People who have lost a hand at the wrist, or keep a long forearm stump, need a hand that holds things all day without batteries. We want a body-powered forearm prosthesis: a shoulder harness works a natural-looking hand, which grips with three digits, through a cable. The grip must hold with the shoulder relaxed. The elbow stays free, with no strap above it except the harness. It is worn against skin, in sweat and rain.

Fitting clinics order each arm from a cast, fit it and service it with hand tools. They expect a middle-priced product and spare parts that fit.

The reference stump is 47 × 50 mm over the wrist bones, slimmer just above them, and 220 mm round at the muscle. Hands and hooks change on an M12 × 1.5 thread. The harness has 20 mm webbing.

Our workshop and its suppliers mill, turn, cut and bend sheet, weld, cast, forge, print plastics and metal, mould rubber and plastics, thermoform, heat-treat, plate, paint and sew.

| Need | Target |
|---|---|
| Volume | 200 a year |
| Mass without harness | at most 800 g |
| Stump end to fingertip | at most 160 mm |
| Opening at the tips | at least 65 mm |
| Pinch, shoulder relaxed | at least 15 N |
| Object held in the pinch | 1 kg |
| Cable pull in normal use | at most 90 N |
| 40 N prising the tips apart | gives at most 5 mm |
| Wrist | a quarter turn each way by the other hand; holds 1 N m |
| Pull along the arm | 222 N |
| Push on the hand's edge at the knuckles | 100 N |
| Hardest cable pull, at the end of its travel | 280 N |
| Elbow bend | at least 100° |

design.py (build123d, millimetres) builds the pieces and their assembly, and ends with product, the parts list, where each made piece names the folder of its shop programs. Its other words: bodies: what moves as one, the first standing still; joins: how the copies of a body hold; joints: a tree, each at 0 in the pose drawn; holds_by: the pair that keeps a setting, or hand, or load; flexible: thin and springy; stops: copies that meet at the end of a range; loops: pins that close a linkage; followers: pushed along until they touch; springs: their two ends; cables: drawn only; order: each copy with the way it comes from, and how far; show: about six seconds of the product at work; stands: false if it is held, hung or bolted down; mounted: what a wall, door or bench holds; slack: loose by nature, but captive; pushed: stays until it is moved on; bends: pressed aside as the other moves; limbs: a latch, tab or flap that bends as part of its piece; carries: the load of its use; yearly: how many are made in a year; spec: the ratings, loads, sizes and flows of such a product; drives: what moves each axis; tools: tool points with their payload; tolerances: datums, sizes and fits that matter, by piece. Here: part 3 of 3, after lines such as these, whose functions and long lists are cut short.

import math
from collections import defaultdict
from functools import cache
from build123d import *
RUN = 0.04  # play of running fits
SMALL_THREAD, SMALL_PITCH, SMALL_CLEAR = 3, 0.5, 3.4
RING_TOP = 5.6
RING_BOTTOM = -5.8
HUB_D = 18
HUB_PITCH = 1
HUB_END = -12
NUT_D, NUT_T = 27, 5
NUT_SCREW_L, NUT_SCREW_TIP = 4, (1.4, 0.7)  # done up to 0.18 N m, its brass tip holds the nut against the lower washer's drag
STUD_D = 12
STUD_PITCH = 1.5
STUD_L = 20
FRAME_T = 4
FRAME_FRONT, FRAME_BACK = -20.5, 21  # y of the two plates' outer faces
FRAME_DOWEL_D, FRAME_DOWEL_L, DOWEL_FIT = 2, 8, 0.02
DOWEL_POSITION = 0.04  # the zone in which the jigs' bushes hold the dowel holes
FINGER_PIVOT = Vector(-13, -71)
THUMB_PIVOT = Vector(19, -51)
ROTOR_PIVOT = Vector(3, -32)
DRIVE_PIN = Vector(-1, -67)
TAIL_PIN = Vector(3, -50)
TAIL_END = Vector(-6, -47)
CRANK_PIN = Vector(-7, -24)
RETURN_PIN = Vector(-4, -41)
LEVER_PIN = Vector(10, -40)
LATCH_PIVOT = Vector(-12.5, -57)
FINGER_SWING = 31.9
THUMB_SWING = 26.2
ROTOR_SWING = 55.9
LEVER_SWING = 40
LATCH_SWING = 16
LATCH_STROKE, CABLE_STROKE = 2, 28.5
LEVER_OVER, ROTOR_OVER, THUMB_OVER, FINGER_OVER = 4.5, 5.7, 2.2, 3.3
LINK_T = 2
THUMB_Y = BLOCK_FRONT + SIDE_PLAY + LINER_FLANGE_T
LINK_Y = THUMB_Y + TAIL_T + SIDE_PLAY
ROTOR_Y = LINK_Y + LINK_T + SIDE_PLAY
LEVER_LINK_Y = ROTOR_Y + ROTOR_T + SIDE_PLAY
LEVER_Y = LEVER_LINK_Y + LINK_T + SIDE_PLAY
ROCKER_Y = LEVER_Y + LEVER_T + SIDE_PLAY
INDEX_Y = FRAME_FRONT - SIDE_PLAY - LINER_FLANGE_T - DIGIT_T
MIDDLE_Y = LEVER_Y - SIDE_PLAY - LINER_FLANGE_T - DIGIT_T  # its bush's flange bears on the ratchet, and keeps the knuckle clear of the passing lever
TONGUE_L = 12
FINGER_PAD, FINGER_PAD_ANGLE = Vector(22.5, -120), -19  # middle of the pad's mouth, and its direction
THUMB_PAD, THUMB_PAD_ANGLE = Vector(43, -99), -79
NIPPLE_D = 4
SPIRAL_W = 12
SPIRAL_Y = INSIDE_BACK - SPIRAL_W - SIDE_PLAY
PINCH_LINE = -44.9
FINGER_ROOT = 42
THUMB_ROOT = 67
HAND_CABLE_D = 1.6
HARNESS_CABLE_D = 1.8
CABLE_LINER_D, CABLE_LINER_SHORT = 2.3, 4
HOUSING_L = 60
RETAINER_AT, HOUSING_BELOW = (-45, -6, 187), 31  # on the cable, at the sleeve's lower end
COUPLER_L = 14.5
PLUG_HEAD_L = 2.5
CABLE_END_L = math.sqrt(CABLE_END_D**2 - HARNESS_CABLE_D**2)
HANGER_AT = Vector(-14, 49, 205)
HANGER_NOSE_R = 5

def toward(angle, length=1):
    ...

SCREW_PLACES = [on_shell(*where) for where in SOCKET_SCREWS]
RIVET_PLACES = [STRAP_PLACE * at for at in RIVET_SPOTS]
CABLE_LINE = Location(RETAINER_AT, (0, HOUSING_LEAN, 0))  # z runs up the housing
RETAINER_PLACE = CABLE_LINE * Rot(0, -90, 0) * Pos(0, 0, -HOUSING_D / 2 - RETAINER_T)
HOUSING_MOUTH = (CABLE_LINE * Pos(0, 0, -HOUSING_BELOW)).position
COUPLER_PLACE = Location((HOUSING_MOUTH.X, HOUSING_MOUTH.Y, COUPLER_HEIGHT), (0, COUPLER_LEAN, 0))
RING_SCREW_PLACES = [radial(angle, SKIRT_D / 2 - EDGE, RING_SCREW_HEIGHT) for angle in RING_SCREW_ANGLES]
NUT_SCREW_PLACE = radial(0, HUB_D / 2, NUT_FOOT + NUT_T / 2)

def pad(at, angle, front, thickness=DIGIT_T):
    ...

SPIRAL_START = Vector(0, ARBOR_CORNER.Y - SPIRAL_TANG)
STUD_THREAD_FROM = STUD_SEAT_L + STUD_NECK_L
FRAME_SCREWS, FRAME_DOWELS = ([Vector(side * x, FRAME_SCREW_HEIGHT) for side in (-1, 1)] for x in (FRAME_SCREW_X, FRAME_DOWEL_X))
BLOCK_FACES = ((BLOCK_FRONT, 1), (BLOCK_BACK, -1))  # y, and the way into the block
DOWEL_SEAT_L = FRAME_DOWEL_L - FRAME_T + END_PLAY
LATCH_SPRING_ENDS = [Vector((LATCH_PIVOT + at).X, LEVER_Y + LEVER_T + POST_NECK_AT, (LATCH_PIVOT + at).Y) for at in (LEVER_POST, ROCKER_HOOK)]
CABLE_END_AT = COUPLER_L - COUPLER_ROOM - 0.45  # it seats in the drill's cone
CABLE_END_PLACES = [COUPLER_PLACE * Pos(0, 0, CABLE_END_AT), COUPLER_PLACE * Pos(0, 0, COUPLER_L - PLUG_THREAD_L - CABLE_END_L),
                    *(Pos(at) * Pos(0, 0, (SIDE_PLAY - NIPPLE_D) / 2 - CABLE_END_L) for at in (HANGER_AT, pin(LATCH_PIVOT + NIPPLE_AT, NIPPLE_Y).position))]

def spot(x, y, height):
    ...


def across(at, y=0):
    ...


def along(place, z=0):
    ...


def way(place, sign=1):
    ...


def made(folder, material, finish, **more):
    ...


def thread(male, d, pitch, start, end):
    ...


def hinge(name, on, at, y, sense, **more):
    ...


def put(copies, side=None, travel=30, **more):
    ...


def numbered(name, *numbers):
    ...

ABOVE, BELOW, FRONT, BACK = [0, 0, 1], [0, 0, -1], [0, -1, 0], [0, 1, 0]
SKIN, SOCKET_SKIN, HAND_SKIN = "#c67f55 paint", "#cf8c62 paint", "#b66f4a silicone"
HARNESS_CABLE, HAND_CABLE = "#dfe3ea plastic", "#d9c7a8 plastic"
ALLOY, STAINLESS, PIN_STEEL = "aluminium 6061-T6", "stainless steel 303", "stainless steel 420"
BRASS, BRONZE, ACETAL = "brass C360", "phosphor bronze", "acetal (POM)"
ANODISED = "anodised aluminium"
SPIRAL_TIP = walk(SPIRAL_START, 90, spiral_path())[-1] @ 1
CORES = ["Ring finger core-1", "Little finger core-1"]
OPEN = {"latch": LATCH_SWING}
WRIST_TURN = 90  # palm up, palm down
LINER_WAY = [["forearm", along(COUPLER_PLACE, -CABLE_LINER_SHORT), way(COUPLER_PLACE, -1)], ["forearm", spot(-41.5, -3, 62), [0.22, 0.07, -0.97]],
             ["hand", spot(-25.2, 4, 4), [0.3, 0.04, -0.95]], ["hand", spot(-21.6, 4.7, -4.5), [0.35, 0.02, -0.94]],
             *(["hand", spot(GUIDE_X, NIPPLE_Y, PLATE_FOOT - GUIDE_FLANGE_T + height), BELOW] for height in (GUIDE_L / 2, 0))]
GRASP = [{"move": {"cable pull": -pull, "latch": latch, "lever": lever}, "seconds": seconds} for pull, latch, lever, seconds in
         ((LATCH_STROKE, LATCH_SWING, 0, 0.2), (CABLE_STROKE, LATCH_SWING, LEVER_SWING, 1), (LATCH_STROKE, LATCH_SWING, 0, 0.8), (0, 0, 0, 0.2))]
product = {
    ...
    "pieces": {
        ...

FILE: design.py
        "Wrist hub": made("wrist_hub", BRASS, "brass", threads=[thread(False, STUD_D, STUD_PITCH, [0, 0, HUB_END], [0, 0, RING_TOP]),
                                                               thread(True, HUB_D, HUB_PITCH, [0, 0, HUB_END], [0, 0, RING_BOTTOM])]),
        "Wrist nut": made("wrist_nut", STAINLESS, "stainless steel", threads=[thread(False, HUB_D, HUB_PITCH, [0, 0, 0], [0, 0, NUT_T])]),
        "Nut screw": {"bought": "set screw with brass tip M3 x 4, socket 1.5, stainless", "material": "stainless steel", "finish": "stainless steel", "grams": 0.14,
                      "threads": [thread(True, SMALL_THREAD, SMALL_PITCH, [0, 0, NUT_SCREW_TIP[1]], [0, 0, NUT_SCREW_L])]},
        "Hand stud": made("hand_stud", STAINLESS, "stainless steel", threads=[thread(True, STUD_D, STUD_PITCH, [0, 0, STUD_L], [0, 0, STUD_THREAD_FROM])]),
        "Base plate": made("base_plate", ALLOY, ANODISED),
        "Cable guide": {"bought": "flanged ceramic wire eyelet 5 x 5, bore 2.3, bell-mouthed", "material": "alumina ceramic", "finish": "white ceramic", "grams": 0.35},
        "Frame plate": made("frame_plate", ALLOY, ANODISED),
        "Frame dowel": {"bought": "ISO2338 2x8", "finish": "stainless steel"},
        "Frame screw": {"bought": "ISO7380 M3x10", "finish": "stainless steel"},
        "Shaft bush": {"bought": "flanged plain bush 6 x 8 x 4, flange 12, plastic", "material": "filled pa6 with solid lubricant", "finish": "dark grey plastic", "grams": 0.22},
        "Cross pin": made("cross_pin", PIN_STEEL, "stainless steel"),
        "Finger pin": made("finger_pin", PIN_STEEL, "stainless steel"),
        "Pin clip": {"bought": "DIN6799 3.2", "material": "stainless steel", "finish": "stainless steel"},
        "Ratchet": made("ratchet", PIN_STEEL, "stainless steel"),
        "Spring spacer": made("spring_spacer", BRASS, "brass"),
        "Spring pillar": made("spring_pillar", BRASS, "brass"),
        "Closing spring": made("closing_spring", PIN_STEEL, "stainless steel"),
        "Front guard": made("front_guard", "PA12", "white plastic"),
        "Back guard": made("back_guard", "PA12", "white plastic"),
        "Guard screw": {"bought": "ISO4762 M2x5", "finish": "stainless steel"},
        "Finger": made("finger", ALLOY, ANODISED),
        "Thumb": made("thumb", ALLOY, ANODISED),
        "Digit bush": {"bought": "flanged plain bush 5 x 7 x 5, flange 11, plastic", "material": "filled pa6 with solid lubricant", "finish": "dark grey plastic", "grams": 0.22},
        "Fingertip pad": made("fingertip_pad", "rubber NBR", "black rubber"),
        "Thumb pad": made("thumb_pad", "rubber NBR", "black rubber"),
        "Drive pin": made("drive_pin", PIN_STEEL, "stainless steel"),
        "Ring finger core": made("ring_finger_core", "PA12", "white plastic"),
        "Little finger core": made("little_finger_core", "PA12", "white plastic"),
        "Link pin": made("link_pin", PIN_STEEL, "stainless steel"),
        "Finger link": made("finger_link", BRONZE, "bronze"),
        "Rotor link": made("rotor_link", BRONZE, "bronze"),
        "Lever link": made("lever_link", BRONZE, "bronze"),
        "Rotor": made("rotor", BRASS, "brass"),
        "Rotor shaft": made("rotor_shaft", STAINLESS, "stainless steel"),
        "Rotor pin": {"bought": "slotted spring pin ISO 8752 2 x 10, heavy duty, stainless", "material": "stainless spring steel", "finish": "stainless steel", "grams": 0.146, "flexible": True},
        "Cable lever": made("cable_lever", "stainless spring steel 301", "stainless steel"),  # quarter hard
        "Lever hub": made("lever_hub", BRASS, "brass"),
        "Latch stop pin": {"bought": "ISO2338 2.5x5", "finish": "stainless steel"},
        "Spring post": made("spring_post", BRASS, "brass"),
        "Latch rocker": made("latch_rocker", PIN_STEEL, "stainless steel"),
        "Cable nipple": made("cable_nipple", PIN_STEEL, "stainless steel"),
        "Latch spring": made("latch_spring", "stainless spring steel 301", "stainless steel"),
        "Hand cover": made("hand_cover", "silicone", HAND_SKIN),
    },
    "bodies": {
        "forearm": ["Outer shell-1"],
        # The closing spring's inner end turns with the rotor, and the latch spring's end with the latch
        "hand": ["Wrist hub-1", "Wrist nut-1", "Nut screw-1", "Hand stud-1", "Base plate-1", "Cable guide-1", *numbered("Frame plate", 1, 2), *numbered("Frame dowel", 1, 2, 3, 4),
                 *numbered("Frame screw", 1, 2, 3, 4), *numbered("Shaft bush", 1, 2), "Cross pin-1", "Finger pin-1", *numbered("Pin clip", 1, 2), "Ratchet-1",
                 "Spring spacer-1", "Spring pillar-1", "Closing spring-1", "Front guard-1", "Back guard-1", *numbered("Guard screw", 1, 2, 3, 4), "Hand cover-1"],
        "fingers": [*numbered("Finger", 1, 2), *numbered("Digit bush", 1, 2), *numbered("Fingertip pad", 1, 2), "Drive pin-1", *CORES],
        "thumb": ["Thumb-1", *numbered("Digit bush", 3, 4), "Thumb pad-1", *numbered("Link pin", 1, 2)],
        "finger link": ["Finger link-1"],
        "rotor link": ["Rotor link-1"],
        "lever link": ["Lever link-1"],
        "rotor": ["Rotor-1", "Rotor shaft-1", "Rotor pin-1", *numbered("Link pin", 3, 4)],
        "lever": ["Cable lever-1", "Lever hub-1", *numbered("Link pin", 5, 6), "Latch stop pin-1", "Spring post-1", "Latch spring-1"],
        "latch": ["Latch rocker-1", "Cable nipple-2", "Cable end-4"],
        "coupler": ["Coupler sleeve-1", *numbered("Cable end", 1, 2), "Coupler plug-1"],
        "hanger": ["Cable nipple-1", "Harness hanger-1", "Cable end-3"],
    },
    "joins": [
        *([f"Socket insert-{k}", "Inner socket-1", "press"] for k in (1, 2, 3, 4)),  # knurled, and melted in with a hot tip
        *([f"Strap rivet-{k}", "Inner socket-1", "stake"] for k in (1, 2)),
        ["Strap-1", "Entry flap-1", "sew"],
        *([piece, "Outer shell-1", "glue"] for piece in ("Wrist ring-1", *numbered("Retainer post", 1, 2), "Hook patch-1")), ["Housing retainer-1", "Cable housing-1", "crimp"],
        ["Wrist bush-1", "Wrist ring-1", "press"], ["Cable guide-1", "Base plate-1", "glue"],
        *([piece, "Base plate-1", "press"] for piece in ("Hand stud-1", *numbered("Frame dowel", 1, 2, 3, 4))),
        *([f"Shaft bush-{k}", f"Frame plate-{k}", "press"] for k in (1, 2)), ["Spring pillar-1", "Frame plate-2", "press"],
        # Cover and pads are stretched on: the cover's bead closes behind the plate, and the pads grip their tongues
        ["Hand cover-1", "Base plate-1", "press"],
        *([f"{piece}-{k}", f"Finger-{k}", "press"] for piece in ("Digit bush", "Fingertip pad") for k in (1, 2)),
        *([piece, "Thumb-1", "press"] for piece in (*numbered("Digit bush", 3, 4), "Thumb pad-1")),
        *(["Drive pin-1", digit, "press"] for digit in (*numbered("Finger", 1, 2), *CORES)),
        *([f"Link pin-{k}", piece, "press"] for k, piece in enumerate(["Thumb-1"] * 2 + ["Rotor-1"] * 2 + ["Cable lever-1"] * 2, 1)),
        *([piece, "Cable lever-1", "press"] for piece in ("Lever hub-1", "Latch stop pin-1", "Spring post-1")),
        *(["Rotor pin-1", piece, "press"] for piece in ("Rotor-1", "Rotor shaft-1")),
    ],
    "joints": [
        {"name": "wrist", "type": "hinge", "on": "forearm", "moves": "hand", "at": spot(0, 0, 0), "axis": ABOVE, "holds_by": ["Thrust washer-1", "Wrist hub-1"]},
        # The closing ends are the bare linkage's; under the cover, the tips meet half-way between 0 and these ends
        hinge("lever", "hand", THUMB_PIVOT, LEVER_Y, 1, range=[-LEVER_OVER, LEVER_SWING], after=OPEN),
        hinge("latch", "lever", LATCH_PIVOT, ROCKER_Y, 1, range=[0, LATCH_SWING]),
        hinge("rotor", "hand", ROTOR_PIVOT, ROTOR_Y, -1, range=[-ROTOR_OVER, ROTOR_SWING], after=OPEN),
        hinge("thumb", "hand", THUMB_PIVOT, THUMB_Y, -1, range=[-THUMB_OVER, THUMB_SWING], after=OPEN),
        hinge("fingers", "hand", FINGER_PIVOT, MIDDLE_Y, 1, range=[-FINGER_OVER, FINGER_SWING], after=OPEN),
        hinge("lever link", "lever", LEVER_PIN, LEVER_LINK_Y, 1),
        hinge("rotor link", "rotor", CRANK_PIN, LINK_Y, 1),
        hinge("finger link", "thumb", TAIL_PIN, LINK_Y, 1),
        {"name": "cable pull", "type": "cord", "on": "forearm", "moves": "coupler", "at": spot(*HOUSING_MOUTH), "axis": BELOW, "range": [-CABLE_STROKE, 0]},
        {"name": "hanger", "type": "ball", "on": "forearm", "moves": "hanger", "at": spot(*HANGER_AT), "axis": ABOVE, "slack": True},
    ],
    "loops": [
        {"between": ["lever link", "rotor"], "at": across(RETURN_PIN, LEVER_LINK_Y + LINK_T / 2), "axis": BACK},
        {"between": ["rotor link", "thumb"], "at": across(TAIL_END, LINK_Y + LINK_T / 2), "axis": BACK},
        {"between": ["finger link", "fingers"], "at": across(DRIVE_PIN, LINK_Y + LINK_T / 2), "axis": BACK},
    ],
    "drives": [],  # no motor: the wearer pulls the cable and turns the wrist
    "stops": [
        {"joint": "lever", "at": -LEVER_OVER, "between": ["Cable lever-1", "Ratchet-1"]},
        {"joint": "lever", "at": LEVER_SWING, "between": ["Cable lever-1", "Rotor shaft-1"]},
        {"joint": "latch", "at": 0, "between": ["Latch rocker-1", "Ratchet-1"]},
        {"joint": "latch", "at": LATCH_SWING, "between": ["Latch rocker-1", "Latch stop pin-1"]},
    ],
    "limbs": [
        {"name": "finger skin", "of": "Hand cover-1", "box": [[FINGER_ROOT, -50, -100], [150, 50, PINCH_LINE]], "at": across(FINGER_PIVOT), "axis": BACK, "range": [0, FINGER_SWING]},
        {"name": "thumb skin", "of": "Hand cover-1", "box": [[THUMB_ROOT, -50, PINCH_LINE], [150, 5, 50]], "at": across(THUMB_PIVOT), "axis": FRONT, "range": [0, THUMB_SWING]},
    ],
    "followers": [
        {"joint": "finger skin", "between": ["finger skin", "Fingertip pad-1"], "pushed": True},
        {"joint": "thumb skin", "between": ["thumb skin", "Thumb pad-1"], "pushed": True},
    ],
    "bends": [["Hand cover-1", piece] for piece in ("Finger-1", "Finger-2", "Thumb-1", *CORES)],
    "springs": [
        {"copy": "Closing spring-1", "from": ["hand", across(ROTOR_PIVOT + SPIRAL_TIP, SPIRAL_Y + SPIRAL_W / 2)], "to": ["rotor", across(ROTOR_PIVOT + SPIRAL_START, SPIRAL_Y + SPIRAL_W / 2)]},
        {"copy": "Latch spring-1", "from": ["lever", spot(*LATCH_SPRING_ENDS[0])], "to": ["latch", spot(*LATCH_SPRING_ENDS[1])]},
    ],
    # The wearer's shoulder is the only supply: harness cable from hanger to coupler, hand cable from coupler to latch rocker.
    # A quarter turn of the wrist takes up to 11 of cable. The harness is fitted just slack in that position, so turning never lifts the latch.
    "cables": [
        {"d": HARNESS_CABLE_D, "finish": HARNESS_CABLE, "through": [
            ["hanger", along(CABLE_END_PLACES[2]), ABOVE], ["hanger", along(Pos(HANGER_AT), 2 * HANGER_NOSE_R), ABOVE],  # the free tail
            ["forearm", spot(-28, 39, 238), [-0.75, -0.65, 0.1]], ["forearm", spot(-40.5, 14, 236), [-0.2, -0.9, -0.4]],
            ["forearm", along(CABLE_LINE, HOUSING_L - HOUSING_BELOW), way(CABLE_LINE, -1)], ["forearm", spot(*HOUSING_MOUTH), way(CABLE_LINE, -1)],
            ["coupler", along(COUPLER_PLACE, COUPLER_L + PLUG_HEAD_L), way(COUPLER_PLACE, -1)], ["coupler", along(CABLE_END_PLACES[1]), way(COUPLER_PLACE, -1)]]},
        {"d": HAND_CABLE_D, "finish": HAND_CABLE, "through": [
            ["coupler", along(COUPLER_PLACE, CABLE_END_AT + CABLE_END_L), way(COUPLER_PLACE, -1)], ["coupler", along(COUPLER_PLACE), way(COUPLER_PLACE, -1)], *LINER_WAY,
            ["latch", along(CABLE_END_PLACES[3], CABLE_END_L + NIPPLE_D), BELOW], ["latch", along(CABLE_END_PLACES[3]), BELOW]]},
        {"d": CABLE_LINER_D, "finish": HAND_CABLE, "through": LINER_WAY},  # the hand cable's liner
    ],
    # The hand cable is led through liner, guide and nipple, and swaged, before the cover goes on; the other ends are swaged last.
    # The closing spring goes in slack. Once both plates are on, a screwdriver winds the shaft up and the pin is driven through the rotor.
    "order": [
        {"group": "wrist", "steps": [
            put("Wrist ring-1"), put("Wrist bush-1", BELOW), put("Friction ring-1", ABOVE), put("Thrust washer-1", ABOVE), put("Wrist hub-1", ABOVE),
            put("Thrust washer-2", BELOW), put("Wrist nut-1", BELOW), put("Nut screw-1", way(NUT_SCREW_PLACE))]},
        {"group": "socket", "steps": [
            put("Inner socket-1"), *(put(f"Socket insert-{k}", way(place)) for k, place in enumerate(SCREW_PLACES, 1)),
            put("Entry flap-1", FRONT), put("Strap-1", in_place="wound"), put(numbered("Strap rivet", 1, 2), way(RIVET_PLACES[0]))]},
        {"group": "lever", "steps": [
            put("Cable lever-1"), put("Lever hub-1", BACK), put(["Latch stop pin-1", "Spring post-1"], BACK),
            {"group": "latch", "steps": [put("Latch rocker-1"), put("Cable nipple-2", FRONT)]},
            put("@latch", BACK), put("Link pin-6", BACK), put("Latch spring-1", BACK)]},
        {"group": "index", "steps": [put("Finger-1"), put("Digit bush-1", BACK)]},
        {"group": "middle", "steps": [put("Finger-2"), put("Digit bush-2", BACK)]},

        {"group": "linkage", "steps": [
            put("Thumb-1"), put("Digit bush-3", FRONT), put("Digit bush-4", BACK), put(["Finger link-1", "Rotor link-1"], BACK), put(numbered("Link pin", 1, 2), BACK),
            put("Drive pin-1", BACK), put("@index", FRONT), put("@middle", BACK, 50), put("Rotor-1", BACK), put("Link pin-3", FRONT),
            put("Lever link-1", BACK), put("Link pin-4", BACK), put("Ratchet-1", BACK), put("@lever", BACK, 50), put("Link pin-5", FRONT), put(CORES[0], BACK, 50)]},
        {"group": "front plate", "steps": [put("Frame plate-1"), put("Shaft bush-1", BACK)]},
        {"group": "back plate", "steps": [put("Frame plate-2"), put("Shaft bush-2", BACK), put("Spring pillar-1", FRONT)]},
        {"group": "hand", "steps": [
            put("Base plate-1"), put(["Cable guide-1", "Hand stud-1"], BELOW), put(numbered("Frame dowel", 1, 2), FRONT), put(numbered("Frame dowel", 3, 4), BACK),
            put("@front plate", FRONT), put(numbered("Frame screw", 1, 2), FRONT),
            put("@linkage", BELOW, 70), put(["Cross pin-1", "Finger pin-1"], FRONT, 70), put("Cable end-4", BELOW, 10),
            put(["Rotor shaft-1", "Spring spacer-1"], BACK, 50), put("Closing spring-1", BACK),
            put("@back plate", BACK), put(numbered("Frame screw", 3, 4), BACK), put("Rotor pin-1", [1, 0, 0]), put(CORES[1], BACK), put(numbered("Pin clip", 1, 2), BELOW, 10),
            put("Front guard-1", FRONT), put("Back guard-1", BACK), put(numbered("Guard screw", 1, 2), FRONT), put(numbered("Guard screw", 3, 4), BACK),
            put(numbered("Fingertip pad", 1, 2), way(pad(FINGER_PAD, FINGER_PAD_ANGLE, 0))), put("Thumb pad-1", way(pad(THUMB_PAD, THUMB_PAD_ANGLE, 0)), 13),
            put("Hand cover-1", BELOW, 140)]},
        put("Outer shell-1"), put("@wrist", ABOVE, 270), *(put(f"Ring screw-{k}", way(place)) for k, place in enumerate(RING_SCREW_PLACES, 1)), put("@hand", BELOW),
        put(numbered("Retainer post", 1, 2), way(RETAINER_PLACE, -1), 10), put("Housing retainer-1", way(RETAINER_PLACE)),
        put(numbered("Retainer screw", 1, 2), way(RETAINER_PLACE)), put("Cable housing-1", way(CABLE_LINE, -1), 50), put("Hook patch-1", list(toward(45))), put("@socket", ABOVE, 270),
        *(put(f"Socket screw-{k}", way(place)) for k, place in enumerate(SCREW_PLACES, 1)),
        put("Coupler sleeve-1", FRONT), *(put(piece, way(COUPLER_PLACE), 15) for piece in ("Cable end-1", "Cable end-2", "Coupler plug-1")),
        put("Harness hanger-1", BACK), put("Cable nipple-1", BACK), put("Cable end-3", BELOW),
    ],
    "show": [
        *GRASP, {"move": {"wrist": WRIST_TURN}, "seconds": 0.7}, {"move": {"wrist": -WRIST_TURN}, "seconds": 1.1}, {"move": {"wrist": 0}, "seconds": 0.6}, *GRASP,
    ],
    "tools": [{"on": "Fingertip pad-1", "at": along(pad(FINGER_PAD, FINGER_PAD_ANGLE, INDEX_Y), TONGUE_L), "payload_kg": 1}],
    "carries": [{"on": numbered("Frame plate", 1, 2), "newtons": 222}],  # the fitting check's pull along the arm
    "tolerances": {
        "Frame plate": {"features": [{"at": [at.X, at.Y, FRAME_T / 2], "d": FRAME_DOWEL_D + RUN, "size": "H7", "position": DOWEL_POSITION} for at in FRAME_DOWELS]},
        "Base plate": {"features": [{"at": [at.X, y + way * DOWEL_SEAT_L / 2, at.Y], "d": FRAME_DOWEL_D - DOWEL_FIT, "size": "H7", "position": DOWEL_POSITION}
                                    for y, way in BLOCK_FACES for at in FRAME_DOWELS]},
    },
    "stands": False,
    "mounted": ["Inner socket-1"],  # it is worn on the stump
    "spec": {"grams": 700, "size": [None, None, 390], "mates": [["Wrist hub-1", "M12x1.5"], ["Hand stud-1", "M12x1.5"]],
             "work": [{"drive": "lever", "by": "arm", "out": "fingers", "travel": FINGER_SWING - 0.5}],
             "loads": [{"on": "Frame plate-1", "newtons": 100, "way": BACK, "at": across(FINGER_PIVOT, FRAME_FRONT)}]},  # leaning on the hand's edge
}
